**Hand-over after customer visit: single-lever basin mixer tap**

A bathroom fitter for hotels and rented flats needs a one-hole mixer for hand basins: fixed spout, one lever on top, hot to the user's left. They want a square-cut look and the bright chrome of the basin waste they already buy. Volume is 50,000 a year.

**Where it goes**
- Hole 35 mm, basin up to 30 mm thick. The flat land is 65 mm square, above and below.
- Wall 45 mm behind the hole's centre; shelf 190 mm above the basin. The lever must clear both wherever it stands.
- Supply valves with G1/2 male threads, up to 340 mm below the basin's top.
- Outlet at least 100 mm in front of the hole's centre and 75 mm above the basin.

**What it must do**
- 12 litres a minute at 3 bar, fully open, at any temperature setting.
- Water to 60 °C and 6 bar; 25 bar on test. Fit for drinking water.
- At most 20 N at the lever's tip, and the lever stays where it is left.
- Guests lean on levers: 100 N near the lever's end, up, down or level in any direction, must break nothing.
- 70,000 working cycles, in hard-water areas too.
- At most 2.0 kg complete, for their parcel rate.

**Service**
- Caretakers must be able to renew the valve from above, with the tap left on the basin. The customer wants valve spares from us for 15 years, not from an outside brand.

**Price**
- They will pay about 85 euros, so it should cost us no more than 55 to make.

**Our side**
- We are a general fittings maker: presswork, plating, sand and die foundries, forging, tube bending, brazing, moulding, machining, powder pressing and polishing. Outside suppliers cover springs, glass, ceramics, rubber, electronics, hoses and fasteners.

The designer's answer:

Positions count from the hole's axis and the basin's top.

## What the hand, the shelf and the wall settle

1. **Lever: 82.5 mm in front of the axis, 25° of lift.** I allow 90 N to slide the valve, on an arm of 13.5 mm: 1.22 Nm. A 60 mm lever would need just over 20 N; this one needs 1220 / 82.5 = 15 N. Raised, its tip stands at 106.5 + 82.5 sin 25° + 34 cos 25° = 172 mm. A 125 mm lever would touch the shelf.
2. **Load case.** 100 N acting 8 mm short of the tip gives 100 × 74.5 = 7.45 Nm, on the lift stops or the swing stops.
3. **The hub tips back.** Its top rear corner reaches about 40 mm behind the axis at the worst swing, so the hub ends flush with the column. Its lower rear is cut at 25° and lies 2 mm above the body when raised.

## A valve that fits a 47 mm column

4. **Ceramic discs.** Rubber seats wear and collect lime, and need a return force or a screw. Lapped alumina seals by its faces, and its friction holds the setting.
5. **Our own 40 mm cartridge.** A bought one would save four moulds but tie the spares to its maker. Ours also puts the inlets straight above the hose ports. A 35 mm version keeps (35/40)² = 77% of the openings, and flow is already the tightest target.
6. **Column 47 mm square.** The M42 × 1.5 cartridge thread plus 2.5 mm of brass a side gives 47. The square's front corners leave room for two water risers beside the round pocket.
7. **Disc movement.** The stem rocks on a 5 mm pin, and its foot moves the upper disc 6 mm. When shut, the 11.6 mm cavity is centred on the axis and the inlet windows start at radius 7. The lap is therefore 7 − 5.8 = 1.2 mm at every swing. Swing is 45° each way.
8. **Seals as springs.** O-rings of 2 mm cord lie in 1.55 mm rooms, squeezed 22%, on both faces of the bottom plate. They seal the ports and press the discs together.
9. **Cartridge materials.** The wetted bottom plate and disc carrier are PPS-GF40, which hardly swells in hot water. The dry housing is PA6-GF30, and the turning holder is acetal for its slip. The stem is sintered stainless steel, since 7.45 Nm puts 51 MPa on its section at the pin.

## Water round the pocket and along the spout

10. **Body: one gravity die casting in brass CC754S, with three sand cores.** Zinc is cheaper but doesn't suit standing hot water. A forging leaves the spout solid, and a drilled waterway leaves a plug in the polished nose. Coring the spout takes out about 0.3 kg.
11. **A rib in the spout.** The waterway is 41 mm wide under a 2.6 mm roof. At 25 bar a clamped strip that wide would see 2.5 × 41² / (2 × 2.6²) = 311 MPa and break. A 3.5 mm rib halves the span to 18.75 mm and gives 65 MPa.
12. **A 28 mm web behind the hose ports.** It leads melt from the rear wall to the heavy port boss while that freezes.
13. **Lead.** Free-cutting brass C360 goes only into dry pieces: cartridge nut, shroud and fixing nut. The aerator housing is CW617N.

## Getting two hoses through one 35 mm hole

14. **Hoses of 6 mm bore, 10 mm outside.** The second G1/2 nut, 23 across flats, must pass beside the first hose. The pair needs a 33.7 mm circle. With a 12 mm hose, 23 + 12 = 35 fills the hole with no play. This costs flow: 12 l/min from one side is 7.1 m/s in a 6 mm bore.
15. **Length 450 mm.** It ends 384 mm below the basin's top; a 400 mm hose would end at 334 and miss the valves.
16. **One M8 stud and an open horseshoe.** A threaded shank with a ring nut loses, because a nut that suits a 35 mm hole won't pass over both hose ends. Pushing back on the raised lever pulls the stud with 100 × 172 / 15.9 = 1.1 kN, or 30 MPa in M8.
17. **A separate plinth, 55 mm square.** The 42 × 3 base seal is 48 mm across and can't lie under a 47 mm column. The plinth holds it and still fits the 65 mm land.

## How the pieces are made

The cost aim puts the plinth and lever in zinc die casting, not machined brass: neither carries the water, and both plate well.

- **Body:** cast, milled, pocket bored and threaded, leak-tested, polished, chromed. It needs draft from the middle plane, core prints and stock on its seats.
- **Plinth, lever:** zinc pressure die cast, polished, chromed; even walls and hidden gates.
- **Cartridge housing, bottom plate, carrier, holder, screw cap:** injection moulded; thin walls and draft.
- **Stem:** pressed along the pivot and sintered, so one outline throughout; pin hole reamed.
- **Cartridge nut, shroud, aerator housing:** turned from brass tube. **Fixing nut:** from hexagon bar.
- **Horseshoe plate:** blanked steel, zinc plated. **Horseshoe and aerator washers:** die-cut EPDM.
- **Bought:** discs, O-rings, pivot pin, grub screw, stud, hoses, and a 30 l/min aerator insert, so that the insert doesn't set the flow.

## Order of assembly

1. Stem into holder, pivot pin in, both into the housing.
2. Gasket and moving disc into the carrier; add them.
3. Seals and fixed disc on the bottom plate; snap it into the housing.
4. Cartridge into the body, then nut and shroud.
5. Insert into the aerator housing, washer on top; screw it into the spout.
6. Lever, grub screw, screw cap.
7. Plinth, base seal, stud, hoses; water test.
8. At the basin: hoses through one after the other, then rubber horseshoe, plate and fixing nut.

## Against the brief

- **Hole and thickness:** met; at 30 mm the stud still shows 9 mm below its nut.
- **Land:** met; 55 mm above, 54 below.
- **Wall and shelf:** met; 40 of 45 mm, and 172 of 190.
- **Outlet:** met; 112 mm forward, and 86 high at its lowest edge.
- **Valves:** met; G1/2 ends at 384 mm, hot on the user's left.
- **Flow:** to be tested, and without margin: by estimate 12.0 to 12.6 l/min from one side, 15 mixed. It is the price of the 6 mm hoses and of the valve's own passages, which are about as narrow. The hole fixes the hoses and the discs' lap fixes the windows, so the aerator insert has to be a free one, of 30 l/min at 3 bar. With one of 24 l/min the weaker side would give only 11.5. At that flow ours takes 0.44 bar instead of 0.69, so the side gives 11.5 × √(3 / (3 − 0.69 + 0.44)) = 12.0. Hot and cold must each be measured alone before release. If either falls short, the valve needs larger passages, and so a wider cartridge and column.
- **Pressure and temperature:** to be tested. The hoses are ordered as proved at 25 bar by their maker, perhaps at a higher price, since hoses rated for only 15 could burst on test. No tap goes to 25 bar on hoses without that proof. At the aerator housing's spanner flats, under the spout, the brass thins to 0.9 mm.
- **Drinking water:** to be tested, for lead from body and aerator housing, and for what the wetted plastics, rubbers and hoses give off.
- **Lever force and holding:** to be tested; 15 N at the allowance.
- **100 N on the lever:** to be tested. The stem presses the holder with 7450 / 7.7 = 970 N, on stop faces 6 mm tall. I estimate 31 MPa at their lower edge, or 37 if the thinner wall above the holder's flange takes only half its share. Acetal bears 65 cold and about 40 at 60 °C. Faces 3 mm tall would see 46, and on a hot cartridge the slot's edges would be marked. The test must be run hot. At the swing stops two lugs share 7450 / 15.9 = 470 N on faces of 2.9 × 2.6 mm: 31 MPa, but 62 if one bears alone. Their tolerances must be worked out first.
- **70,000 cycles:** to be tested, in hard water too.
- **Mass:** about 1.8 kg estimated; to be weighed.
- **Service:** renewal from above met; with the lever swung aside, its cap and screw are reached from behind. Then lever, shroud, nut and cartridge lift off. Spares for 15 years stay open: the moulds are ours, but the supply of discs and seals must be secured for as long.
- **Chrome and square look:** square look met, with a 47 mm square column; the chrome must still be compared with a sample of their basin waste.
- **Cost:** not costed; to be worked out against the 55 euros before release. Zinc lever and plinth, moulded cartridge and pressed stem serve it; the large casting feeder works against it.

Other weak spots: at full hot or cold the closed inlet is covered by only about 0.75 mm, against which the play of stops, guides and discs must be summed. The metal by the tip of the stud's hole freezes last, so first castings should be cut open there.

design.py (build123d, millimetres) builds the pieces and their assembly, and ends with product, the parts list, where each made piece names the folder of its shop programs. Its other words: bodies: what moves as one, the first standing still; joins: how the copies of a body hold; joints: a tree, each at 0 in the pose drawn; holds_by: the pair that keeps a setting, or hand, or load; stops: copies that meet at the end of a range; loops: pins that close a linkage; order: each copy with the way it comes from, and how far; show: about six seconds of the product at work; stands: false if it is held, hung or bolted down; mounted: what a wall, door or bench holds; along: threaded on before the wire is fixed; yearly: how many are made in a year; spec: the ratings, loads, sizes and flows of such a product.

FILE: design.py
"""Single-lever basin mixer tap. Heights count from the basin's top; the spout points along +x, hot is on -y."""
from math import atan2, cos, degrees, hypot, radians, sin, sqrt, tan

from build123d import *


# Plinth
PLINTH_W, PLINTH_H, PLINTH_R, PLINTH_EDGE_R = 55, 6, 9, 0.6
PLINTH_WALL, SPIGOT_H, SPIGOT_PLAY, DECK_HOLE = 2, 2.5, 0.1, 35  # for a 35 mm basin hole
BASE_SEAL, SEAL_ROOM, SEAL_BOSS = (42, 3), 2.4, 43  # O-ring, the depth of its room, and the boss that it is stretched on

# Body, outside
WIDTH, CORNER, EDGE_R = 47, 8, 1
BOW = 0.8  # front, rear and underside are crowned, for draft from the middle plane
TOP, REACH, NOSE_BOW, NOSE_R = 109.5, 132.5, 3, 9
BELLY_Z, BELLY_RISE, BELLY_R, THROAT_R = 92.5, 0.7, 1.5, 2.5  # the spout's underside rises 0.7 degrees
OUTLET_X, OUTLET_Z, OUTLET_TILT = 110.5, 101, 9  # middle of the aerator's seat
HALF = WIDTH / 2

# Body, inside
WALL, THIN_WALL, CORE_R, RIB_END, SPOUT_ROOT = 3, 2.6, 1.5, 99, 12
REGISTER_WALL, REGISTER_H, REGISTER_CHAMFER = 2.5, 3, 0.4  # milled seat of the plinth's spigot
FLOOR, FLOOR_T, POCKET_D = 72, 5, 40.4  # pocket for a 40 mm cartridge
CHAMBER_H, BULKHEAD_T, POCKET_WALL, RISER_LEAN, RISER_ANGLE = 6, 3, 2.5, 0.3, 39  # mixed-water chamber under the pocket, and its risers
NUT_THREAD, NUT_PITCH, NUT_THREAD_DEPTH, MOUTH_D, MOUTH_DEPTH = 42, 1.5, 12, 42.4, 2.5  # M42 x 1.5
INLET_X, INLET_Y, INLET_D, MIXED_X, MIXED_D = 6, 7.5, 7, -8, 10
PEG_X, PEG_Y, PEG_D, PEG_L, PEG_HOLE, PEG_DEPTH = -6, 14, 3.7, 2, 4, 2.5
PORT_Z, PORT_BOSS, PORT_D, PORT_DEPTH, PORT_MOUTH, SPOT_FACE = 49, 16, 11, 8, 12, 1  # O-ring bores of the hose ports
HOSE_THREAD, HOSE_TAPPED, HOSE_DRILLED = 10, 20, 21.5  # M10 x 1 hose ports
STUD_X, STUD_Z, STUD_BOSS, STUD_TAPPED, STUD_DRILL, STUD_DRILLED = -11, 37, 16, 16, 6.8, 18.5
FEED_W = 28  # the web from the rear wall to the port boss, which feeds the boss as it freezes
AERATOR_D, OUTLET_D, OUTLET_CORED, OUTLET_BOSS = 24, 15, 18, 30  # M24 x 1 outlet
OUTLET_THREAD, OUTLET_MOUTH = (1.5, 8), 24.4  # the thread lies between these depths under the seat
CHAMBER_Z = FLOOR - FLOOR_T - CHAMBER_H
INLETS = [(INLET_X, -INLET_Y), (INLET_X, INLET_Y)]
PEGS = [(PEG_X, -PEG_Y), (PEG_X, PEG_Y)]
OUTLET = Location((OUTLET_X, 0, OUTLET_Z), (0, -OUTLET_TILT, 0))
THROAT = Location((HALF + THROAT_R, 0, BELLY_Z - THROAT_R))

# Cartridge; heights count from the pocket's floor
LIFT, SWING, STROKE = 25, 45, 6
CARTRIDGE_D, SKIRT_D, NECK_D, HOLDER_D, HOLDER_FLATS = 40, 36, 26, 22, 18
FIT, PLAY, CLEAR = 0.1, 0.2, 0.3  # of the carrier's guides and the centring seats, of other fits, and of faces that don't touch
PLATE_FLANGE, PLATE_T, RIM_H, PLATE_CORING = 2, 4.5, 8, [(-4.8, -12, 6), (-4.8, 12, 6), (13, 0, 4)]
BARB_W, BARB_Z, BARB_OUT, KEY_W, KEY_Y, DOG_W, DOG_ANGLE = 5, 5.5, 0.5, 3, 14.6, 5, 45
TAB_W, SLIT_W, SLIT_Z = 10, 2, 21  # the housing's two spring tabs, which ride over the barbs
INLET_SEAL, OUTLET_SEAL, PORT_ROOM, FLOAT = (8, 2), (11, 2), 1.55, 0.25  # O-rings of 70 Shore A on both faces of the plate; the discs float on the upper ones
GASKET, GASKET_ROOM = (13, 2), 1.6  # O-ring, and the depth of its room
FIXED_D, MOVING_D, DISC_T, STEP_D, STEP_FLATS, STEP_H = 32, 29, 5, 25, 23, 2.5
WINDOW_R, WINDOW_ANGLE, WINDOW_DEPTH, FEED_DEPTH, BRIDGE, CAVITY_D = (7, 10), 85, 3, 3.5, 3.6, 11.6
CARRIER_T, BOSS_L, BOSS_W, BOSS_H, GUIDE_L, GUIDE_W, RAIL_W, RAIL_L = 3.4, 10, 14.4, 4, 14, 1.8, 2.2, 20
FLANGE_D, FLANGE_T, LUG_D, LUG_ANGLE, STOP_ANGLE = 28, 2.6, 34.6, 15, 12
SEAT_ANGLE, SEAT_R = 30, 2  # the port seals press the holder's conical flange into the housing's roof, which centres it without play
SHOULDER_Z, PIVOT_Z, NECK_Z, HOLDER_Z = 28, 34.5, 42, 42.5
SLOT_L, SLOT_R, WAIST, PAD_Z = 13, 1, 1.5, (-4.3, -10.3)  # the holder's slot; its waist and the stem's stop pads count from the pivot
PIN_D, PIN_L, PIN_PLAY, GRIP = 5, 20, 0.03, 0.08  # ISO 2338, reamed in the stem; the holder grips it, as the carrier grips its disc
STEM_W, FOOT_D, FOOT_PLAY, FOOT_NECK, NOTCH = 10, 4.2, 0.05, 3, 0.8  # 10 mm square stem
FIXED_Z = PLATE_T + FLOAT
MOVING_Z = FIXED_Z + DISC_T
CARRIER_Z = MOVING_Z + DISC_T
RAIL_Z = CARRIER_Z + CARRIER_T
FLANGE_Z = RAIL_Z + BOSS_H + CLEAR
SEAT_H = FLANGE_D / 2 * tan(radians(SEAT_ANGLE))
FOOT_DROP = STROKE / 2 / tan(radians(LIFT / 2))
PIVOT = FLOOR + PIVOT_Z  # over the basin
PORTS = [(INLETS[0], INLET_D, INLET_SEAL), (INLETS[1], INLET_D, INLET_SEAL), ((MIXED_X, 0), MIXED_D, OUTLET_SEAL)]
SEAL_Z = (FLOOR + PORT_ROOM / 2, FLOOR + FIXED_Z - PORT_ROOM / 2)  # over the basin

# Cartridge nut and shroud
NUT_BORE, NUT_RING_H, NUT_HEX_Z, NUT_H, NUT_AF, NUT_CORNERS = 26.5, 6.5, 11.5, 15.5, 30, 33.5
SHROUD_THREAD, RELIEF_D, RELIEF_W = 38, 36.6, 1.5  # M38 x 1
DOME_R, DOME_DROP, SEAM = 23.8, 9, 0.3
DOME_WALL, DOME_H, DOME_MOUTH, SKIRT_OD, SKIRT_H, SHROUD_TAPPED = 1.3, 9.5, 28, 41.5, 2.4, 5

# Lever; heights count from the hub's lower rim
HUB_Z, HUB_H, HUB_FRONT, LEVER_TIP, BLADE_T = 112.5, 28, 23.4, 82.5, 4
HEEL_X, HEEL_R, LEVER_EDGE_R = -1, 15, 0.6
HUB_WALL, HUB_ROOF, SOCKET_BOSS, SOCKET_Z, SOCKET_W = 1.5, 3, 16.5, 12.5, 10.25
GRUB_D, GRUB_L, GRUB_Z, GRUB_BOSS, CAP_D, CAP_DEPTH = 5, 12, 18, 10, 6, 7  # ISO 4026 M5 behind a cap
CAP_HEAD, CAP_T, CAP_PLUG, CAP_BARB, CAP_L = 8, 1, 6.4, 6.8, 4.5
STEM_L = HUB_Z + HUB_H - HUB_ROOF - PIVOT  # the lever seats on the stem's end

# Aerator
HOUSING_L, HOUSING_THREAD_L, HOUSING_EDGE_R, FLATS_AF, FLATS_H = 10.5, 6.5, 1, 22, 3.5  # a spare turn lets the washer stop it; flats for a 22 spanner
PILOT_D, PILOT_L = 22.6, 1.5  # a plain end reaches the washer past the last, unfinished turns of the body's thread
INSERT_D, LIP_D, LIP_T, WASHER_D, WASHER_T, WASHER_GAP = 20.2, 18.5, 1, 22.5, 3, 2.5  # for the 20 mm insert of an M24 aerator

# Fixings and hoses under the basin
DECK_T = 30  # the fixings stand where they clamp the thickest basin
STUD_D, STUD_PITCH, STUD_L, STUD_IN, COLLAR_D, COLLAR_T = 8, 1.25, 110, 12, 11, 2  # M8
SHOE_D, SHOE_GAP, SHOE_X, SHOE_HOLE, SHOE_T, RUBBER_T = 54, 30, -0.5, 9, 4, 2
FIXING_AF, FIXING_H = 13, 16
HOSE_L, HOSE_D, HOSE_BORE, HOSE_STRAIGHT, HOSE_SPLAY, FERRULE_D, FERRULE_L = 450, 10, 6, 110, 8, 12, 16  # DN6
HOSE_SEAL, GROOVE_D, HOSE_GROOVES, HOSE_COLLAR, HOSE_END = (8, 1.5), 8.5, (2, 5), 6.6, 17
SUPPLY_THREAD, SUPPLY_PITCH, SUPPLY_DEPTH = 20.955, 1.814, 10  # G1/2 swivel nut
SUPPLY_AF, SUPPLY_CORNERS = 23, 25  # one nut passes the basin's hole beside the other hose

UP = (Align.CENTER, Align.CENTER, Align.MIN)
DOWN = (Align.CENTER, Align.CENTER, Align.MAX)
DRAFT = 0.6


def lean(height):
    """How far a drafted wall leans in over this height."""
    return height * tan(radians(DRAFT))


def bowed(x0, x1, rear=(BOW, CORNER), front=(BOW, CORNER), inset=0):
    """An outline as wide as the body, from x0 to x1; each end has a bow and a corner radius."""
    x0, x1, half = x0 + inset, x1 - inset, HALF - inset
    a, b = x0 + rear[0] * (half / HALF) ** 2, x1 - front[0] * (half / HALF) ** 2
    with BuildSketch() as plan:
        with BuildLine():
            ThreePointArc((a, half), (x0, 0), (a, -half))
            Line((a, -half), (b, -half))
            ThreePointArc((b, -half), (x1, 0), (b, half))
            Line((b, half), (a, half))
        make_face()
        fillet(plan.vertices().group_by(Axis.X)[-1], front[1] - inset)
        fillet(plan.vertices().group_by(Axis.X)[0], rear[1] - inset)
    return plan.face()


def sector(inner, outer, start, end):
    """A piece of a ring between two radii and two angles."""
    with BuildSketch() as plan:
        with BuildLine():
            arcs = [CenterArc((0, 0), r, start, end - start) for r in (inner, outer)]
            for t in (0, 1):
                Line(arcs[0] @ t, arcs[1] @ t)
        make_face()
    return plan.face()


def throat_section(turn):
    """A section of the blend in which the column's corners shrink to the spout's lower edges."""
    u, v = (THROAT_R + CORNER) * cos(radians(turn)), (THROAT_R + BELLY_R) * sin(radians(turn))
    angle = degrees(atan2(v, u)) * (90 - BELLY_RISE) / 90
    return THROAT * Rot(Y=angle) * bowed(-2 * CORNER, -THROAT_R, (BOW, EDGE_R), (BOW, hypot(u, v) - THROAT_R))


def body_outside(foot=PLINTH_H, top=TOP):
    """Column and spout as one solid."""
    belly_r = (HALF**2 + BOW**2) / (2 * BOW)
    with BuildPart() as outside:
        with BuildSketch(Plane.XY.offset(top)):
            add(bowed(-HALF, REACH, front=(NOSE_BOW, NOSE_R)))
        extrude(amount=THROAT.position.Z - top)
        with BuildSketch(Plane(THROAT * Rot(Y=-BELLY_RISE) * Plane.YZ.location)):
            Rectangle(2 * WIDTH, 4 * THROAT_R)
            with Locations((0, THROAT_R + belly_r)):
                Circle(belly_r, mode=Mode.SUBTRACT)
        extrude(amount=REACH, mode=Mode.SUBTRACT)
        belly = outside.faces().filter_by(GeomType.CYLINDER).sort_by(SortBy.AREA)[-1]
        fillet(belly.edges().sort_by(Axis.X)[1:], BELLY_R)
        with BuildSketch(Plane(THROAT * Plane.XZ.location)):
            Polygon((0, 0), Vector(0, 12).rotate(Axis.Z, BELLY_RISE), (-11, 7), (-12, 0), align=None)
        extrude(amount=WIDTH, both=True, mode=Mode.SUBTRACT)
        loft([throat_section(turn) for turn in range(0, 91, 15)])
        with BuildSketch(Plane.XY.offset(foot)):
            add(bowed(-HALF, HALF))
        extrude(amount=THROAT.position.Z - foot)
    return outside.part


def risers(z, shift):
    """The section of the water's way up both front corners of the column; shift moves it outward."""
    inner = POCKET_D / 2 + POCKET_WALL + shift
    with BuildSketch() as plan:
        add(bowed(-HALF, HALF, inset=THIN_WALL + RISER_LEAN - shift))
        Circle(inner, mode=Mode.SUBTRACT)
        split(bisect_by=Plane.YZ)
        fillet(plan.vertices().filter_by(lambda v: hypot(v.X, v.Y) < inner + 0.1), CORE_R)
    return (Pos(Z=z) * plan.sketch).faces().sort_by(Axis.Y)


def waterway(end=BELLY_Z):
    """The cored way of the mixed water: a ring under the pocket, up both front corners, along the spout. It has no undercut along z."""
    roof, collar_r = TOP - THIN_WALL, NUT_THREAD / 2 + POCKET_WALL
    with BuildPart() as way:
        with BuildSketch(Plane.XY.offset(roof)):
            add(bowed(SPOUT_ROOT, REACH, (BOW, WALL + 2), (NOSE_BOW, NOSE_R), inset=WALL))
            SlotCenterPoint((0, 0), (RIB_END, 0), WALL + 0.5, mode=Mode.SUBTRACT)  # a rib ties roof and floor against the pressure
        extrude(amount=BELLY_Z - TOP)
        split(bisect_by=Plane(THROAT * Rot(Y=-BELLY_RISE)).offset(THROAT_R + BOW + WALL))
        fillet(way.edges().filter_by(Axis.Z, reverse=True), CORE_R)
        Cylinder(collar_r, TOP, align=UP, mode=Mode.SUBTRACT)
        with BuildPart(mode=Mode.SUBTRACT):  # boss of the aerator; the water comes over its rear half
            with Locations((OUTLET_X + 0.4, 0, TOP)):
                Cone(OUTLET_BOSS / 2 + 0.3, OUTLET_BOSS / 2, TOP - BELLY_Z, align=DOWN)
            with Locations(OUTLET * Pos(-2, 0, THIN_WALL)):
                Box(WIDTH, WIDTH, WIDTH, align=(Align.MAX, Align.CENTER, Align.MIN), mode=Mode.SUBTRACT)
        with BuildSketch(Plane.XY.offset(roof)), Locations((OUTLET_X, 0)):
            Circle(OUTLET_CORED / 2)
        extrude(amount=end - roof, taper=1)
        with BuildPart() as ring:
            with BuildSketch(Plane.XY.offset(CHAMBER_Z)):
                add(bowed(-HALF, HALF, inset=WALL))
                with Locations((INLET_X, 0)):
                    SlotCenterToCenter(2 * INLET_Y, PORT_BOSS, rotation=90, mode=Mode.SUBTRACT)
                add(sector(POCKET_D / 2 + POCKET_WALL, WIDTH, -RISER_ANGLE, RISER_ANGLE), mode=Mode.SUBTRACT)  # clear of the spout's root
            extrude(amount=CHAMBER_H)
            fillet(ring.edges().filter_by(Axis.Z, reverse=True), CORE_R)
        for low, high in zip(risers(CHAMBER_Z, 0), risers(roof - CORE_R, RISER_LEAN)):
            loft([low, high])
        with BuildPart(mode=Mode.SUBTRACT) as collar, Locations((0, 0, TOP)):  # of the nut's thread
            Cylinder(collar_r, NUT_THREAD_DEPTH + 2, align=DOWN)
            chamfer(collar.edges().sort_by(Axis.Z)[0], CORE_R)
    return way.part


def foot_room(foot=PLINTH_H):
    """The dry hollow of the column, into which the bosses for hoses and stud hang."""
    with BuildPart() as room:
        with BuildSketch(Plane.XY.offset(foot)):
            add(bowed(-HALF, HALF, inset=WALL))
        extrude(amount=CHAMBER_Z - BULKHEAD_T - foot)
        fillet(room.faces().sort_by(Axis.Z)[-1].edges(), CORE_R)
        with BuildSketch(Plane.XY.offset(PORT_Z - SPOT_FACE)):
            with Locations((INLET_X, 0)):
                SlotCenterToCenter(2 * INLET_Y, PORT_BOSS, rotation=90)
                Rectangle(WIDTH, FEED_W, align=(Align.MAX, Align.CENTER))
        extrude(amount=PORT_BOSS, mode=Mode.SUBTRACT)
        with BuildSketch(Plane.XY.offset(STUD_Z)):
            SlotCenterPoint((-HALF, 0), (STUD_X, 0), STUD_BOSS)
        extrude(amount=PORT_Z - STUD_Z, mode=Mode.SUBTRACT)
    return room.part


def drilled(d, depth):
    """A drilled hole along +z with its 118 degree point."""
    with BuildPart() as hole:
        with BuildSketch(Plane.XZ):
            Polygon((0, 0), (d / 2, 0), (d / 2, depth), (0, depth + d / 2 / tan(radians(59))), align=None)
        revolve(axis=Axis.Z)
    return hole.part


def make_body():
    with BuildPart() as body:
        add(body_outside())
        ends = body.faces().filter_by(Plane.XY).sort_by(Axis.Z)
        fillet(ends[0].edges() + ends[-1].edges(), EDGE_R)
        add([waterway(), foot_room()], mode=Mode.SUBTRACT)
        with BuildSketch(Plane.XY.offset(PLINTH_H)):  # seat of the plinth's spigot
            add(bowed(-HALF, HALF, inset=REGISTER_WALL))
        extrude(amount=REGISTER_H, mode=Mode.SUBTRACT)
        chamfer(body.faces().sort_by(Axis.Z)[0].inner_wires()[0].edges(), REGISTER_CHAMFER)
        with Locations((0, 0, TOP)):  # cartridge pocket
            Cylinder(POCKET_D / 2, TOP - FLOOR, align=DOWN, mode=Mode.SUBTRACT)
            Cylinder(NUT_THREAD / 2, NUT_THREAD_DEPTH, align=DOWN, mode=Mode.SUBTRACT)
            Cylinder(MOUTH_D / 2, MOUTH_DEPTH, align=DOWN, mode=Mode.SUBTRACT)
        with Locations((0, 0, FLOOR)):
            with Locations((MIXED_X, 0)):
                Cylinder(MIXED_D / 2, FLOOR_T, align=DOWN, mode=Mode.SUBTRACT)
            with Locations(*PEGS):
                Cylinder(PEG_HOLE / 2, PEG_DEPTH, align=DOWN, mode=Mode.SUBTRACT)
        with BuildSketch(Plane.XY.offset(PORT_Z)), Locations((INLET_X, 0)):
            RectangleRounded(PORT_BOSS + 1, PORT_BOSS + 2 * INLET_Y + 1, PORT_BOSS / 2)
        extrude(amount=-SPOT_FACE, mode=Mode.SUBTRACT)
        with Locations([(x, y, PORT_Z) for x, y in INLETS]):  # hose ports
            for d, depth in ((PORT_D, PORT_DEPTH), (HOSE_THREAD, HOSE_TAPPED), (HOSE_THREAD - 1, HOSE_DRILLED), (INLET_D, FLOOR - PORT_Z)):
                Cylinder(d / 2, depth, align=UP, mode=Mode.SUBTRACT)
            Cone(PORT_MOUTH / 2, 0, PORT_MOUTH / 2 / tan(radians(30)), align=UP, mode=Mode.SUBTRACT)  # lead-in for the O-rings
        with Locations((STUD_X, 0, STUD_Z)):
            Cylinder(STUD_D / 2, STUD_TAPPED, align=UP, mode=Mode.SUBTRACT)
            add(drilled(STUD_DRILL, STUD_DRILLED), mode=Mode.SUBTRACT)
        with Locations(OUTLET):  # aerator seat
            for d, depth in zip((AERATOR_D - 1, AERATOR_D, OUTLET_MOUTH), (0, *OUTLET_THREAD)):
                with Locations((0, 0, -depth)):
                    Cylinder(d / 2, HOUSING_L, align=DOWN, mode=Mode.SUBTRACT)
    return body.part


def make_plinth():
    with BuildPart() as plinth:
        with BuildSketch():
            RectangleRounded(PLINTH_W, PLINTH_W, PLINTH_R)
        extrude(amount=PLINTH_H, taper=1.5)
        fillet(plinth.faces().sort_by(Axis.Z)[-1].edges(), EDGE_R)
        fillet(plinth.faces().sort_by(Axis.Z)[0].edges(), PLINTH_EDGE_R)
        with BuildSketch(Plane.XY.offset(PLINTH_H)):  # keys into the column
            add(bowed(-HALF, HALF, inset=REGISTER_WALL + SPIGOT_PLAY))
        extrude(amount=SPIGOT_H, taper=3)
        with BuildSketch():  # room for the base seal
            RectangleRounded(PLINTH_W - 2 * PLINTH_WALL, PLINTH_W - 2 * PLINTH_WALL, PLINTH_R - PLINTH_WALL)
        extrude(amount=SEAL_ROOM, taper=3, mode=Mode.SUBTRACT)
        Cone(SEAL_BOSS / 2 - 0.07, SEAL_BOSS / 2 + 0.07, SEAL_ROOM, align=UP)
        ceiling, top = plinth.faces().filter_by(Plane.XY).sort_by(Axis.Z)[-3:-1]
        fillet(ceiling.edges() + top.inner_wires()[0].edges(), 0.4)
        Cone(DECK_HOLE / 2 + 2, DECK_HOLE / 2, PLINTH_H + SPIGOT_H, align=UP, mode=Mode.SUBTRACT)
    return plinth.part


def lever_casting():
    top = Plane.XY.offset(HUB_H)
    heel = Plane((HEEL_X, 0, 0), z_dir=Vector(0, 0, 1).rotate(Axis.Y, LIFT))
    hub_x, hub_l, roof = (HUB_FRONT - HALF) / 2, HUB_FRONT + HALF, HUB_H - HUB_ROOF
    with BuildPart() as lever:
        with BuildSketch(top), Locations(((LEVER_TIP - HALF) / 2, 0)):
            RectangleRounded(LEVER_TIP + HALF, WIDTH, CORNER)
        extrude(amount=-BLADE_T, taper=DRAFT)
        fillet(lever.faces().sort_by(Axis.Z)[0].edges(), EDGE_R)
        with BuildPart() as hub:
            with BuildSketch(top), Locations((hub_x, 0)):
                RectangleRounded(hub_l, WIDTH, CORNER)
            extrude(amount=-HUB_H, taper=DRAFT)
            split(bisect_by=heel)  # the heel clears the body when the lever is lifted
            fillet(hub.edges().filter_by(Axis.Y).group_by(Axis.Z)[0].sort_by(Axis.X)[0], HEEL_R)
            under = hub.faces().filter_by(lambda face: face.normal_at().Z < -0.5)
            fillet(under.edges() - under.edges().filter_by(Axis.Y).sort_by(Axis.X)[1:-1], LEVER_EDGE_R)
        root = lever.edges().filter_by_position(Axis.Z, HUB_H - BLADE_T - 0.1, HUB_H - BLADE_T + EDGE_R)
        fillet(root.filter_by_position(Axis.X, HUB_FRONT - CORNER, HUB_FRONT), EDGE_R)
        fillet(lever.faces().sort_by(Axis.Z)[-1].edges(), LEVER_EDGE_R)
        with BuildPart(mode=Mode.SUBTRACT) as hollow:
            with BuildSketch(), Locations((hub_x, 0)):
                inset = 2 * (HUB_WALL + lean(HUB_H))
                RectangleRounded(hub_l - inset, WIDTH - inset, CORNER - HUB_WALL)
            extrude(amount=roof, taper=1.2)
            with BuildSketch(Plane.XY.offset(roof)):
                RectangleRounded(SOCKET_BOSS, SOCKET_BOSS, 2)
            extrude(amount=SOCKET_Z - roof, taper=1.6, mode=Mode.SUBTRACT)
            with BuildSketch(Plane.YZ) as rib, Locations((0, GRUB_Z - GRUB_BOSS / 2)):
                Trapezoid(GRUB_BOSS, HUB_H, 92, align=(Align.CENTER, Align.MIN))
                fillet(rib.vertices().group_by(Axis.Y)[0], GRUB_BOSS / 2 - 1)
            extrude(amount=-HALF, mode=Mode.SUBTRACT)
            fillet(hollow.faces().sort_by(Axis.Z)[-1].edges(), 0.8)
        with BuildSketch(Plane.XY.offset(roof)), Locations((STEM_W / 2 - lean(roof - SOCKET_Z), 0)):
            Rectangle(SOCKET_W, SOCKET_W, align=(Align.MAX, Align.CENTER))  # the screw clamps the stem on its socket's front wall
        extrude(amount=SOCKET_Z - roof, taper=-DRAFT, mode=Mode.SUBTRACT)
    return lever.part

def make_lever():
    with BuildPart() as lever:
        add(lever_casting())
        with Locations(Location((-HALF, 0, GRUB_Z), (0, 90, 0))):
            add(drilled(CAP_D, CAP_DEPTH), mode=Mode.SUBTRACT)
            Cylinder(GRUB_D / 2, HALF, align=UP, mode=Mode.SUBTRACT)
    return lever.part

def make_cap():
    with BuildPart() as cap:
        Cylinder(CAP_HEAD / 2, CAP_T, align=DOWN)
        fillet(cap.edges().sort_by(Axis.Z)[0], CAP_T / 2)
        Cylinder(CAP_PLUG / 2, CAP_L / 2, align=UP)
        with Locations((0, 0, CAP_L / 2)):  # barb
            Cone(CAP_BARB / 2, CAP_D / 2 - 0.2, CAP_L / 2, align=UP)
        Cone(CAP_D / 2 - 1.2, CAP_D / 2 - 1.1, CAP_L, align=UP, mode=Mode.SUBTRACT)
    return cap.part


def dome(radius, z):
    """The point at height z on a sphere about the shroud's centre."""
    return sqrt(radius**2 - (z + DOME_DROP) ** 2), z


def dome_height(radius, r):
    return sqrt(radius**2 - r**2) - DOME_DROP


def make_shroud():
    inner, core = DOME_R - DOME_WALL, SHROUD_THREAD / 2 - 0.5
    spring, mouth = dome_height(inner, core), dome_height(inner, DOME_MOUTH / 2)
    with BuildPart() as shroud:
        with BuildSketch(Plane.XZ):
            with BuildLine():
                RadiusArc(dome(DOME_R, SEAM), dome(DOME_R, DOME_H), -DOME_R)
                Polyline(dome(DOME_R, DOME_H), (DOME_MOUTH / 2, DOME_H), dome(inner, mouth))
                RadiusArc(dome(inner, mouth), dome(inner, spring), inner)
                Polyline(dome(inner, spring), (core, -SKIRT_H), (SKIRT_OD / 2, -SKIRT_H), (SKIRT_OD / 2, 0),
                         (dome(DOME_R, SEAM)[0] - SEAM, 0), dome(DOME_R, SEAM))
            make_face()
        revolve(axis=Axis.Z)
        with Locations((0, 0, -SKIRT_H)):
            Cylinder(SHROUD_THREAD / 2, SHROUD_TAPPED, align=UP, mode=Mode.SUBTRACT)
    return shroud.part


def make_cartridge_nut():
    with BuildPart() as nut:
        with Locations((0, 0, NUT_HEX_Z)):
            Cylinder(NUT_CORNERS / 2, NUT_H - NUT_HEX_Z, align=UP)
        chamfer(nut.edges().sort_by(Axis.Z)[-1], 1)
        with BuildSketch():
            RegularPolygon(NUT_AF / 2, 6, major_radius=False)
        extrude(amount=NUT_H, mode=Mode.INTERSECT)
        Cylinder(RELIEF_D / 2, NUT_HEX_Z, align=UP)
        for d, low, high, pitch in ((NUT_THREAD, 0, NUT_RING_H, NUT_PITCH), (SHROUD_THREAD, NUT_RING_H + RELIEF_W, NUT_HEX_Z, 1)):
            with BuildPart() as thread, Locations((0, 0, low)):
                Cylinder(d / 2, high - low, align=UP)
                chamfer(thread.edges().sort_by(Axis.Z)[-1 if low else 0], pitch / 2)
        Hole(NUT_BORE / 2)
    return nut.part


def dogs(play=0):
    """Two dogs on the bottom plate take the torque of the housing's stops to the pegs."""
    with BuildPart() as pair:
        with BuildSketch(Plane.XY.offset(PLATE_FLANGE)):
            Circle((CARTRIDGE_D + play) / 2)
            Rectangle(2 * CARTRIDGE_D, DOG_W + play, rotation=DOG_ANGLE, mode=Mode.INTERSECT)
        extrude(amount=PLATE_T - PLATE_FLANGE + play)
    return pair.part


def barb_slots():
    """The housing's two windows, in which the barbs catch, and the slits that free a spring tab round each."""
    with BuildPart() as slots:
        with BuildSketch(Plane.XZ):
            with Locations((0, (BARB_Z + RIM_H) / 2)):
                Rectangle(BARB_W + 4 * PLAY, RIM_H - BARB_Z + 2 * CLEAR)
            with GridLocations(TAB_W + SLIT_W, 0, 2, 1):
                SlotOverall(2 * SLIT_Z, SLIT_W, rotation=90)
        extrude(amount=2 * CARTRIDGE_D, both=True)
    return slots.part


def make_cartridge_housing():
    """Its z counts from the pocket's floor, as does the bottom plate's."""
    flange, roof = FLANGE_Z + FLANGE_T, FLANGE_Z + FLANGE_T + PLAY
    outer, inner, neck, bore = CARTRIDGE_D / 2, SKIRT_D / 2, NECK_D / 2, (HOLDER_D + PLAY) / 2
    with BuildPart() as housing:
        with BuildSketch(Plane.XZ) as wall:
            Polygon((inner, PLATE_FLANGE), (outer, PLATE_FLANGE), (outer - lean(SHOULDER_Z - PLATE_FLANGE), SHOULDER_Z), (neck, SHOULDER_Z),
                    (neck - lean(NECK_Z - SHOULDER_Z), NECK_Z), (bore - lean(NECK_Z - roof), NECK_Z), (bore, roof),
                    (inner - lean(roof - PLATE_FLANGE), roof), align=None)
            fillet(wall.vertices().group_by(Axis.Y)[2].sort_by(Axis.X)[-1], 1)
        revolve(axis=Axis.Z)
        with Locations((0, 0, flange)):  # seat of the holder
            Cone(FLANGE_D / 2, 0, SEAT_H, align=UP, mode=Mode.SUBTRACT)
        fillet(housing.edges().filter_by_position(Axis.Z, roof + 1, SHOULDER_Z - 1).filter_by(GeomType.CIRCLE).sort_by(Axis.Z)[0], SEAT_R)
        with BuildSketch(Plane.XY.offset(roof)):  # stops of the swing
            add(sector(FLANGE_D / 2 + 0.4, inner + 0.5, SWING + LUG_ANGLE, SWING + LUG_ANGLE + STOP_ANGLE))
            mirror(about=Plane.XZ)
            mirror(about=Plane.YZ)
        extrude(amount=roof - FLANGE_Z, dir=(0, 0, -1))
        add([barb_slots(), dogs(PLAY)], mode=Mode.SUBTRACT)
    return housing.part


def barb_windows():
    """The bottom plate is open under each barb."""
    with BuildPart() as windows:
        with BuildSketch(), GridLocations(0, CARTRIDGE_D, 1, 2):
            Rectangle(BARB_W + 0.6, CARTRIDGE_D - SKIRT_D + 1.2)
        extrude(amount=BARB_Z, taper=2)
    return windows.part


def make_bottom_plate():
    rim = (SKIRT_D - FIT) / 2
    with BuildPart() as plate:
        Cylinder(CARTRIDGE_D / 2, PLATE_FLANGE, align=UP)
        Cone(rim, rim - lean(RIM_H), RIM_H, align=UP)
        add(dogs())
        with BuildPart():  # barbs
            with BuildSketch(Plane.YZ):
                Polygon((rim - 1, BARB_Z), (SKIRT_D / 2 + BARB_OUT, BARB_Z), (SKIRT_D / 2 + BARB_OUT, BARB_Z + 0.5),
                        (rim - 0.3, RIM_H), (rim - 1, RIM_H), align=None)
            extrude(amount=BARB_W / 2, both=True)
            mirror(about=Plane.XZ)
        add(barb_windows(), mode=Mode.SUBTRACT)
        with BuildPart(mode=Mode.SUBTRACT):  # nest of the fixed disc, with two keys
            with Locations((0, 0, PLATE_T)):
                Cone((FIXED_D + FIT) / 2, (FIXED_D + CLEAR) / 2, RIM_H - PLATE_T, align=UP)
            with BuildSketch(Plane.XY.offset(PLATE_T)), Locations((0, KEY_Y + KEY_W), (0, -KEY_Y - KEY_W)):
                Rectangle(KEY_W, 2 * KEY_W)
            extrude(amount=RIM_H - PLATE_T, taper=1, mode=Mode.SUBTRACT)
        for place, bore, (ring, cord) in PORTS:
            with Locations(place):
                Hole(bore / 2)
                with Locations((0, 0, 0), (0, 0, FIXED_Z - PORT_ROOM)):  # tight round the seals, so that they stay in a loose cartridge
                    Cylinder((ring - PLAY) / 2 + cord, PORT_ROOM, align=UP, mode=Mode.SUBTRACT)
        for x, y, d in PLATE_CORING:
            with Locations((x, y, PLATE_T)):
                Cylinder(d / 2, PLATE_T - PLATE_FLANGE, align=DOWN, mode=Mode.SUBTRACT)
        with Locations(*PEGS):
            Cylinder(PEG_D / 2, PEG_L, align=DOWN)
    return plate.part


def make_fixed_disc():
    with BuildPart() as disc:
        Cylinder(FIXED_D / 2, DISC_T, align=UP)
        with BuildSketch():
            with Locations((0, KEY_Y + KEY_W), (0, -KEY_Y - KEY_W)):
                Rectangle(KEY_W + PLAY, 2 * KEY_W + PLAY)
        extrude(amount=DISC_T, mode=Mode.SUBTRACT)
        for place, bore, _ in PORTS:
            with Locations(place):
                Cylinder(bore / 2, FEED_DEPTH, align=UP, mode=Mode.SUBTRACT)
        with BuildSketch(Plane.XY.offset(DISC_T)):  # hot and cold windows, and the outlet in the middle
            add(sector(*WINDOW_R, -WINDOW_ANGLE, WINDOW_ANGLE))
            Rectangle(FIXED_D, BRIDGE, mode=Mode.SUBTRACT)
            with Locations(((MIXED_D / 2 - WINDOW_R[1]) / 2, 0)):
                SlotCenterToCenter(WINDOW_R[1] - MIXED_D / 2, MIXED_D)
        extrude(amount=WINDOW_DEPTH, dir=(0, 0, -1), mode=Mode.SUBTRACT)
    return disc.part


def disc_step(play=0):
    """The moving disc's keyed step."""
    with BuildSketch() as step:
        Circle((STEP_D + play) / 2)
        Rectangle(MOVING_D, STEP_FLATS + play, mode=Mode.INTERSECT)
    return step.face()


def make_moving_disc():
    with BuildPart() as disc:
        Cylinder(MOVING_D / 2, DISC_T - STEP_H, align=UP)
        extrude(disc_step(), DISC_T)
        with Locations((STROKE / 2, 0)):
            Hole(CAVITY_D / 2)
    return disc.part


def make_carrier():
    with BuildPart() as carrier:
        with Locations((0, 0, CARRIER_T)):
            Cone(MOVING_D / 2, MOVING_D / 2 - 0.1, CARRIER_T + STEP_H - PLAY, align=DOWN)
        extrude(disc_step(-GRIP), -STEP_H, mode=Mode.SUBTRACT)
        with Locations((STROKE / 2, 0)):  # the gasket's seat roofs the mixing cavity
            Cylinder(GASKET[0] / 2 + GASKET[1], GASKET_ROOM, align=UP, mode=Mode.SUBTRACT)
        with BuildSketch(Plane.XY.offset(CARRIER_T)), GridLocations(0, BOSS_W - GUIDE_W, 1, 2):  # guides, which run between the holder's rails
            RectangleRounded(GUIDE_L, GUIDE_W, 0.6)
        extrude(amount=BOSS_H, taper=DRAFT)
        with BuildSketch(Plane.XY.offset(CARRIER_T)):  # socket for the stem's foot
            Rectangle(BOSS_L, BOSS_W - GUIDE_W)
        extrude(amount=BOSS_H, taper=DRAFT)
        with Locations((0, 0, CARRIER_T)):
            Box(FOOT_D + FOOT_PLAY, STEM_W + 2 * PLAY, BOSS_H, align=UP, mode=Mode.SUBTRACT)
    return carrier.part


def make_stem_holder():
    """Its origin is the pivot."""
    foot, flange, top = (z - PIVOT_Z for z in (FLANGE_Z, FLANGE_Z + FLANGE_T, HOLDER_Z))
    rail_h, slot_w = FLANGE_Z - RAIL_Z, STEM_W + PLAY
    with BuildPart() as holder:
        with BuildSketch(Plane.XY.offset(flange)):
            Circle(HOLDER_D / 2)
        extrude(amount=top - flange, taper=DRAFT)
        with Locations((0, 0, flange)):
            Cone(FLANGE_D / 2, 0, SEAT_H, align=UP)
        fillet(holder.edges().filter_by(GeomType.CIRCLE).sort_by(Axis.Z)[1], SEAT_R)
        with BuildSketch(Plane.XY.offset(flange)):  # flats keep the cheeks' wall even
            Rectangle(LUG_D, HOLDER_FLATS + 2 * lean(-flange))
        extrude(amount=top - flange, taper=DRAFT, mode=Mode.INTERSECT)
        with BuildSketch(Plane.XY.offset(foot)):  # flange with the two lugs of the swing
            Circle(FLANGE_D / 2)
            add([sector(HOLDER_D / 2, LUG_D / 2, a - LUG_ANGLE, a + LUG_ANGLE) for a in (0, 180)])
        extrude(amount=FLANGE_T, dir=(0, 0, 1))
        with BuildSketch(Plane.XY.offset(foot)), GridLocations(0, BOSS_W + FIT - 2 * lean(rail_h) + RAIL_W, 1, 2):  # rails of the carrier
            RectangleRounded(RAIL_L, RAIL_W, 0.6)
        extrude(amount=-rail_h, taper=DRAFT)
        with BuildSketch(Plane.XY.offset(WAIST)) as slot:  # its ends stop the stem at the flange and above it; round reliefs take the notch out of its corners
            Rectangle(SLOT_L, slot_w)
            with GridLocations(SLOT_L - 1.2 * SLOT_R, slot_w - 1.2 * SLOT_R, 2, 2):
                Circle(SLOT_R)
        for z in (foot, top):
            extrude(slot.sketch, z - WAIST, taper=-DRAFT, mode=Mode.SUBTRACT)
        with BuildSketch(Plane.YZ.offset(SLOT_R - SLOT_L / 2)) as notch, Locations((0, WAIST)):  # the open stem leans out at the rear
            Trapezoid(slot_w + 2 * CLEAR, top, 90 + DRAFT, align=(Align.CENTER, Align.MIN))
            fillet(notch.vertices().group_by(Axis.Y)[0], SLOT_R)
        extrude(amount=-HOLDER_D, mode=Mode.SUBTRACT)
        Cylinder((PIN_D - GRIP) / 2, FLANGE_D, rotation=(90, 0, 0), mode=Mode.SUBTRACT)
    return holder.part


def make_stem():
    """Its origin is the pivot. The arm under it is symmetric and hangs plumb at half lift: one pad stops it shut, the other open."""
    half, socket, arm = STEM_W / 2, HUB_Z + SOCKET_Z - PIVOT, hypot(FOOT_DROP, STROKE / 2)
    rear = [Vector(-SLOT_L / 2 - lean(WAIST - z), z).rotate(Axis.Z, LIFT / 2) for z in PAD_Z]
    rear += [Vector(-FOOT_NECK / 2, FOOT_D / 2 - arm), Vector(-FOOT_NECK / 2, -arm)]
    flanks = [p.rotate(Axis.Z, -LIFT / 2) for p in rear + [Vector(-p.X, p.Y) for p in reversed(rear)]]
    with BuildPart() as stem:
        with BuildSketch(Plane.XZ) as side:
            Polygon((-half, 0), *flanks, (half, 0), (half, socket),
                    (half - lean(STEM_L - socket), STEM_L), (-half, STEM_L), align=None)  # the end leans as the lever's socket does
            chamfer(side.vertices().group_by(Axis.Y)[-1], 0.8)
            with Locations((-STROKE / 2, -FOOT_DROP)):
                Circle(FOOT_D / 2)
            with Locations((-half, HUB_Z + GRUB_Z - PIVOT)):  # the grub screw's tip lies in this notch
                RectangleRounded(2 * NOTCH, GRUB_D + 0.8, 0.3, mode=Mode.SUBTRACT)
            Circle((PIN_D + PIN_PLAY) / 2, mode=Mode.SUBTRACT)
        extrude(amount=half, both=True)
    return stem.part


def make_aerator_housing():
    with BuildPart() as housing:
        with Locations((0, 0, -PILOT_L)):
            Cylinder(AERATOR_D / 2, HOUSING_L - PILOT_L, align=DOWN)
        fillet(housing.edges().sort_by(Axis.Z)[0], HOUSING_EDGE_R)
        chamfer(housing.edges().sort_by(Axis.Z)[-1], (AERATOR_D - PILOT_D) / 2)
        Cylinder(PILOT_D / 2, PILOT_L, align=DOWN)
        Cylinder(INSERT_D / 2, HOUSING_L - LIP_T, align=DOWN, mode=Mode.SUBTRACT)
        Hole(LIP_D / 2)
        with Locations((0, 0, -HOUSING_L)), GridLocations(0, FLATS_AF + 2, 1, 2):  # spanner flats
            Box(AERATOR_D, 2, FLATS_H, align=UP, mode=Mode.SUBTRACT)
    return housing.part


def make_aerator_insert():
    with BuildPart() as insert:
        Cylinder((INSERT_D - PLAY) / 2, HOUSING_L - LIP_T, align=DOWN)
        Cylinder(OUTLET_D / 2 + 1, HOUSING_L - 4, align=DOWN, mode=Mode.SUBTRACT)
        with HexLocations(1.6, 7, 7) as cells:  # jet former; its screens and air slots are left out
            jets = [cell for cell in cells.locations if cell.position.length < OUTLET_D / 2 - 0.5]
        with Locations(*jets):
            Hole(1.25)
    return insert.part


def make_aerator_washer():
    with BuildPart() as washer:
        Cylinder(WASHER_D / 2, WASHER_T, align=UP)
        Hole(OUTLET_D / 2)
    return washer.part


def horseshoe(thickness):
    with BuildPart() as shoe:
        with BuildSketch() as plan:
            Circle(SHOE_D / 2)
            with Locations((SHOE_X, 0)):
                RectangleRounded(SHOE_D, SHOE_GAP, 7, align=(Align.MIN, Align.CENTER), mode=Mode.SUBTRACT)
            fillet(plan.vertices().group_by(Axis.X)[-1], 2)
            with Locations((STUD_X, 0)):
                Circle(SHOE_HOLE / 2, mode=Mode.SUBTRACT)
        extrude(amount=thickness)
    return shoe.part


def make_horseshoe_washer():
    return horseshoe(RUBBER_T)


def make_horseshoe_plate():
    return horseshoe(SHOE_T)


def make_fixing_nut():
    with BuildPart() as nut:
        Cylinder(FIXING_AF / 2 + 1.2, FIXING_H, align=UP)
        chamfer(nut.edges().filter_by(GeomType.CIRCLE), 1.4)
        with BuildSketch():
            RegularPolygon(FIXING_AF / 2, 6, major_radius=False)
        extrude(amount=FIXING_H, mode=Mode.INTERSECT)
        Hole(STUD_D / 2)
    return nut.part


def make_hose():
    """Its origin is the face that seats on the port."""
    end = HOSE_END - HOSE_L
    crimp = end + 2 * FERRULE_L
    with BuildLine() as run:
        Line((0, 0, 0), (0, 0, -HOSE_STRAIGHT))
        Spline((0, 0, -HOSE_STRAIGHT), (0, HOSE_SPLAY, crimp), tangents=[(0, 0, -1)] * 2)
        Line((0, HOSE_SPLAY, crimp), (0, HOSE_SPLAY, end + SUPPLY_DEPTH))
    with BuildPart() as hose:
        sweep(Face(Wire.make_circle(HOSE_D / 2)), run.wire())
        with Locations((0, 0, -6), (0, HOSE_SPLAY, crimp)):
            Cylinder(FERRULE_D / 2, FERRULE_L, align=DOWN)
        for place, flats, corners, length in (((0, 0, -6), 12, 13.4, 6), ((0, HOSE_SPLAY, end), SUPPLY_AF, SUPPLY_CORNERS, FERRULE_L)):
            with BuildSketch(Plane(place, x_dir=(1, 0, 0))):
                RegularPolygon(flats / 2, 6, major_radius=False)
                Circle(corners / 2, mode=Mode.INTERSECT)
            extrude(amount=length)
        Cylinder(HOSE_THREAD / 2, HOSE_END, align=UP)
        Cylinder(PORT_D / 2 - 0.05, HOSE_COLLAR, align=UP)
        for z in HOSE_GROOVES:
            with Locations((0, 0, z)):
                Cylinder(PORT_D / 2, 2, mode=Mode.SUBTRACT)
                Cylinder(GROOVE_D / 2, 2)
        sweep(Face(Wire.make_circle(HOSE_BORE / 2)), run.wire(), mode=Mode.SUBTRACT)
        Cylinder(HOSE_BORE / 2, HOSE_END, align=UP, mode=Mode.SUBTRACT)
        with Locations((0, HOSE_SPLAY, end)):
            Cylinder(SUPPLY_THREAD / 2, SUPPLY_DEPTH, align=UP, mode=Mode.SUBTRACT)
    return hose.part


def make_o_ring(bore, cord):
    with BuildPart() as ring:
        Torus((bore + cord) / 2, cord / 2)
    return ring.part


def make_pivot_pin():
    with BuildPart() as pin:
        Cylinder(PIN_D / 2, PIN_L, align=UP)
        chamfer(pin.edges().filter_by(GeomType.CIRCLE), PIN_D / 10)
    return pin.part


def make_stud():
    """A screwdriver in the slot draws the collar tight on the body's boss, which locks it."""
    with BuildPart() as stud:
        Cylinder(STUD_D / 2, STUD_L, align=DOWN)
        with Locations((0, 0, -STUD_IN)):
            Cylinder(COLLAR_D / 2, COLLAR_T, align=DOWN)
        with Locations((0, 0, -STUD_L)):
            Box(STUD_D, 1.2, 2.5, align=UP, mode=Mode.SUBTRACT)
    return stud.part


def make_grub_screw():
    with BuildPart() as screw:
        Cylinder(GRUB_D / 2, GRUB_L, align=DOWN)
        with BuildSketch():
            RegularPolygon(GRUB_D / 4, 6, major_radius=False)
        extrude(amount=-3, mode=Mode.SUBTRACT)
    return screw.part


DECK = HOSE_L - HOSE_END - PORT_Z  # the basin's top above the hoses' ends
BASIN = Location((0, 0, DECK))
SHOE_Z = -DECK_T - RUBBER_T - SHOE_T

if __name__ == "__main__":
    hose, hose_seal, inlet_seal = make_hose(), make_o_ring(*HOSE_SEAL), make_o_ring(*INLET_SEAL)
    assembly = Compound(children=[
        BASIN * make_body(),  # Body-1
        BASIN * make_plinth(),  # Plinth-1
        BASIN * Location((0, 0, SEAL_ROOM / 2)) * make_o_ring(*BASE_SEAL),  # Base seal-1
        BASIN * Location((0, 0, HUB_Z)) * make_lever(),  # Lever-1
        BASIN * Location((NOTCH - STEM_W / 2 - GRUB_L, 0, HUB_Z + GRUB_Z), (0, -90, 0)) * make_grub_screw(),  # Grub screw-1
        BASIN * Location((lean(HUB_H - GRUB_Z) - HALF, 0, HUB_Z + GRUB_Z), (0, 90, 0)) * make_cap(),  # Screw cap-1
        BASIN * Location((0, 0, TOP)) * make_shroud(),  # Shroud-1
        BASIN * Location((0, 0, FLOOR + SHOULDER_Z)) * make_cartridge_nut(),  # Cartridge nut-1
        BASIN * Location((0, 0, FLOOR)) * make_cartridge_housing(),  # Cartridge housing-1
        BASIN * Location((0, 0, FLOOR)) * make_bottom_plate(),  # Bottom plate-1
        *[BASIN * Location((x, y, z)) * inlet_seal for z in SEAL_Z for x, y in INLETS],  # Inlet seal
        *[BASIN * Location((MIXED_X, 0, z)) * make_o_ring(*OUTLET_SEAL) for z in SEAL_Z],  # Outlet seal
        BASIN * Location((0, 0, FLOOR + FIXED_Z)) * make_fixed_disc(),  # Fixed disc-1
        BASIN * Location((-STROKE / 2, 0, FLOOR + MOVING_Z)) * make_moving_disc(),  # Moving disc-1
        BASIN * Location((0, 0, FLOOR + CARRIER_Z + GASKET_ROOM / 2)) * make_o_ring(*GASKET),  # Carrier gasket-1
        BASIN * Location((-STROKE / 2, 0, FLOOR + CARRIER_Z)) * make_carrier(),  # Disc carrier-1
        BASIN * Location((0, 0, PIVOT)) * make_stem_holder(),  # Stem holder-1
        BASIN * Location((0, 0, PIVOT)) * make_stem(),  # Stem-1
        BASIN * Location((0, PIN_L / 2, PIVOT), (90, 0, 0)) * make_pivot_pin(),  # Pivot pin-1
        BASIN * OUTLET * Location((0, 0, -WASHER_GAP)) * make_aerator_housing(),  # Aerator housing-1
        BASIN * OUTLET * Location((0, 0, -WASHER_GAP)) * make_aerator_insert(),  # Aerator insert-1
        BASIN * OUTLET * Location((0, 0, -(WASHER_GAP + WASHER_T) / 2)) * make_aerator_washer(),  # Aerator washer-1
        BASIN * Location((STUD_X, 0, STUD_Z + STUD_IN)) * make_stud(),  # Stud-1
        BASIN * Location((0, 0, SHOE_Z + SHOE_T)) * make_horseshoe_washer(),  # Horseshoe washer-1
        BASIN * Location((0, 0, SHOE_Z)) * make_horseshoe_plate(),  # Horseshoe plate-1
        BASIN * Location((STUD_X, 0, SHOE_Z - FIXING_H)) * make_fixing_nut(),  # Fixing nut-1
        *[BASIN * Location((x, y, PORT_Z), (0, 0, 180 * (y < 0))) * hose for x, y in INLETS],  # Hose
        *[BASIN * Location((x, y, PORT_Z + z)) * hose_seal for x, y in INLETS for z in HOSE_GROOVES],  # Hose seal
    ])


def made(name, material, finish, **more):
    return {name: {"folder": name.lower().replace(" ", "_"), "material": material, "finish": finish, **more}}


def o_ring(name, size):
    return {name: {"bought": "ORING {}x{}".format(*size), "material": "rubber EPDM"}}


def thread(male, d, pitch, start, end, place=Location()):
    return {"male": male, "d": d, "pitch": pitch, "from": list((place * Pos(Z=start)).position), "to": list((place * Pos(Z=end)).position)}


def put(way, travel, *copies):
    return {"put": list(copies), "from": list(way), "travel": travel}


ABOVE, BELOW, BEHIND = (0, 0, 1), (0, 0, -1), (-1, 0, 0)
JET = Vector(BELOW).rotate(Axis.Y, -OUTLET_TILT)
MOUTH = list(BASIN.position + OUTLET.position + JET * (WASHER_GAP + HOUSING_L / 2))

product = {
    "name": "Single-lever basin mixer tap",
    "yearly": 50000,
    "pieces": {
        **made("Body", "brass CC754S", "chrome", threads=[
            thread(False, NUT_THREAD, NUT_PITCH, TOP - MOUTH_DEPTH, TOP - NUT_THREAD_DEPTH), thread(False, AERATOR_D, 1, -OUTLET_THREAD[1], -OUTLET_THREAD[0], OUTLET)]),
        **made("Plinth", "zinc", "chrome"),
        **made("Lever", "zinc", "chrome"),
        **made("Screw cap", "TPE", "light grey plastic"),
        **made("Shroud", "brass C360", "chrome", threads=[thread(False, SHROUD_THREAD, 1, -SKIRT_H, SHROUD_TAPPED - SKIRT_H)]),
        **made("Cartridge nut", "brass C360", "brass", threads=[
            thread(True, NUT_THREAD, NUT_PITCH, 0, NUT_RING_H), thread(True, SHROUD_THREAD, 1, NUT_RING_H + RELIEF_W, NUT_HEX_Z)]),
        **made("Cartridge housing", "PA6-GF30", "#2a62c0 plastic"),
        **made("Bottom plate", "PPS-GF40", "#d8cfb4 plastic"),
        **made("Disc carrier", "PPS-GF40", "#d8cfb4 plastic"),
        **made("Stem holder", "acetal (POM)", "white plastic"),
        **made("Stem", "sintered stainless steel", "stainless steel"),
        **made("Aerator housing", "brass CW617N", "chrome", threads=[thread(True, AERATOR_D, 1, -PILOT_L, -HOUSING_THREAD_L)]),
        **made("Aerator washer", "rubber EPDM", "black rubber"),
        **made("Horseshoe washer", "rubber EPDM", "black rubber"),
        **made("Horseshoe plate", "structural steel S355", "zinc steel"),
        **made("Fixing nut", "brass C360", "brass"),
        "Fixed disc": {"bought": "lapped alumina valve disc, fixed, 32 x 5", "material": "ceramic", "finish": "#efe9dc ceramic", "grams": 12},
        "Moving disc": {"bought": "lapped alumina valve disc, moving, 29 x 5", "material": "ceramic", "finish": "#efe9dc ceramic", "grams": 9},
        "Aerator insert": {"bought": "aerator insert for an M24 housing, flow class C, 30 l/min at 3 bar", "material": "acetal (POM)", "finish": "grey plastic", "grams": 2},
        # an EPDM liner in 304 braid with brass ends; it bends, and its nut swivels on a washer: drawn as one rigid piece
        "Hose": {"bought": f"braided tap connector DN6, M10x1 to G1/2 (nut {SUPPLY_AF} AF), {HOSE_L} long, with washer, proved at 25 bar",
                 "material": "stainless steel 304", "finish": "stainless steel", "grams": 100,
                 "threads": [thread(True, HOSE_THREAD, 1, HOSE_COLLAR, HOSE_END),
                             thread(False, SUPPLY_THREAD, SUPPLY_PITCH, 0, SUPPLY_DEPTH, Pos(0, HOSE_SPLAY, HOSE_END - HOSE_L))]},
        "Grub screw": {"bought": f"ISO4026 M{GRUB_D}x{GRUB_L}", "material": "stainless steel 304", "finish": "stainless steel"},
        "Pivot pin": {"bought": f"ISO2338 {PIN_D}x{PIN_L}", "material": "stainless steel 304", "finish": "stainless steel"},
        "Stud": {"bought": f"tap fixing stud M{STUD_D} x {STUD_L} with collar and slot", "material": "stainless steel 304", "finish": "stainless steel",
                 "grams": 36, "threads": [thread(True, STUD_D, STUD_PITCH, 0, -STUD_IN), thread(True, STUD_D, STUD_PITCH, -STUD_IN - COLLAR_T, -STUD_L)]},
        **o_ring("Base seal", BASE_SEAL), **o_ring("Carrier gasket", GASKET), **o_ring("Hose seal", HOSE_SEAL),
        **o_ring("Inlet seal", INLET_SEAL), **o_ring("Outlet seal", OUTLET_SEAL),
    },
    "bodies": {
        "tap": ["Body-1"],
        "holder": ["Stem holder-1", "Pivot pin-1"],
        "lever": ["Stem-1", "Lever-1", "Grub screw-1", "Screw cap-1"],
        "slider": ["Disc carrier-1", "Moving disc-1", "Carrier gasket-1"],
    },
    "joins": [["Bottom plate-1", "Cartridge housing-1", "snap"], ["Screw cap-1", "Lever-1", "press"],
              ["Pivot pin-1", "Stem holder-1", "press"], ["Moving disc-1", "Disc carrier-1", "press"]],
    "joints": [  # the port seals press the discs together, and their friction holds flow and temperature
        {"name": "swing", "type": "hinge", "on": "tap", "moves": "holder", "at": [0, 0, DECK + PIVOT], "axis": [0, 0, 1], "range": [-SWING, SWING],
         "holds_by": ["Moving disc-1", "Fixed disc-1"]},
        {"name": "lift", "type": "hinge", "on": "holder", "moves": "lever", "at": [0, 0, DECK + PIVOT], "axis": [0, -1, 0], "range": [0, LIFT],
         "holds_by": ["Moving disc-1", "Fixed disc-1"]},
        {"name": "disc", "type": "slide", "on": "holder", "moves": "slider", "at": [0, 0, DECK + FLOOR + RAIL_Z], "axis": [1, 0, 0], "range": [0, STROKE]},
    ],
    "loops": [{"between": ["slider", "lever"], "type": "slot", "at": [-STROKE / 2, 0, DECK + PIVOT - FOOT_DROP], "axis": [0, 1, 0], "along": [0, 0, 1]}],
    "stops": [
        *[{"joint": "swing", "at": a, "between": ["Stem holder-1", "Cartridge housing-1"]} for a in (-SWING, SWING)],
        *[{"joint": "lift", "at": a, "between": ["Stem-1", "Stem holder-1"]} for a in (0, LIFT)],
    ],
    "order": [  # nuts, shroud, aerator, grub screw, stud and hoses are screwed home along these straight ways
        {"group": "rocker", "steps": [{"put": ["Stem holder-1"]}, put(BELOW, 50, "Stem-1"), put((0, 1, 0), 25, "Pivot pin-1")]},
        {"group": "slider", "steps": [{"put": ["Disc carrier-1"]}, put(BELOW, 10, "Carrier gasket-1"), put(BELOW, 10, "Moving disc-1")]},
        {"group": "base", "steps": [
            {"put": ["Bottom plate-1"]}, put(BELOW, 10, "Inlet seal-1", "Inlet seal-2", "Outlet seal-1"),
            put(ABOVE, 10, "Inlet seal-3", "Inlet seal-4", "Outlet seal-2"), put(ABOVE, 15, "Fixed disc-1")]},
        {"group": "cartridge", "steps": [{"put": ["Cartridge housing-1"]}, put(BELOW, 70, "@rocker"), put(BELOW, 30, "@slider"), put(BELOW, 20, "@base")]},
        {"group": "aerator", "steps": [{"put": ["Aerator housing-1"]}, put(-JET, 20, "Aerator insert-1"), put(-JET, 10, "Aerator washer-1")]},
        {"group": "hot hose", "steps": [{"put": ["Hose-1"]}, put(ABOVE, 20, "Hose seal-1"), put(ABOVE, 20, "Hose seal-2")]},
        {"group": "cold hose", "steps": [{"put": ["Hose-2"]}, put(ABOVE, 20, "Hose seal-3"), put(ABOVE, 20, "Hose seal-4")]},
        {"put": ["Body-1"]},
        put(ABOVE, 45, "@cartridge"), put(ABOVE, 45, "Cartridge nut-1"), put(ABOVE, 35, "Shroud-1"), put(JET, 20, "@aerator"),
        put(ABOVE, 30, "Lever-1"), put(BEHIND, 25, "Grub screw-1"), put(BEHIND, 10, "Screw cap-1"),
        put(BELOW, 15, "Plinth-1"), put(BELOW, 10, "Base seal-1"), put(BELOW, 60, "Stud-1"), put(BELOW, 75, "@hot hose"), put(BELOW, 75, "@cold hose"),
        {"put": ["Horseshoe washer-1"], "path": [[0, 0, -32], [-45, 0, 0]]},
        {"put": ["Horseshoe plate-1"], "path": [[0, 0, -30], [-45, 0, 0]]},
        put(BELOW, 28, "Fixing nut-1"),
    ],
    "show": [
        {"move": {"lift": LIFT}, "seconds": 1.2}, {"move": {"swing": -SWING}, "seconds": 1.2}, {"move": {"swing": SWING}, "seconds": 1.8},
        {"move": {"swing": 0}, "seconds": 1}, {"move": {"lift": 0}, "seconds": 1},
    ],
    "stands": False,
    # the fixing nut clamps the basin between plinth and horseshoe washer; the basin itself is left out
    "mounted": ["Plinth-1", "Base seal-1", "Horseshoe washer-1"],
    "spec": {
        "mates": [["Body-1", "M24x1"], ["Body-1", "M10x1"], ["Hose-1", "G1/2"], ["Hose-2", "G1/2"]],
        "size": [160, 56, None],
        "loads": [{"in": "Body-1", "bar": 25},  # on test; 6 bar in use
                  {"on": "Lever-1", "newtons": 100, "way": [0, 0, -1], "at": [LEVER_TIP - CORNER, 0, DECK + HUB_Z + HUB_H]},
                  {"joint": "lift", "newtons": 100}, {"joint": "swing", "newton_metres": 7.5}],  # a hand's full force against the stops
        "work": [{"drive": "lift", "by": "hand", "out": "disc", "travel": STROKE, "newtons": 90}],
        "flows": [{"of": "water", "bar": 6, "in": [INLET_X, side * (INLET_Y + HOSE_SPLAY), 2 * SUPPLY_DEPTH], "out": MOUTH,
                   "open": {"lift": LIFT, "swing": side * SWING}, "shut": {"lift": 0}, "bore": 5.6} for side in (-1, 1)],
    },
}
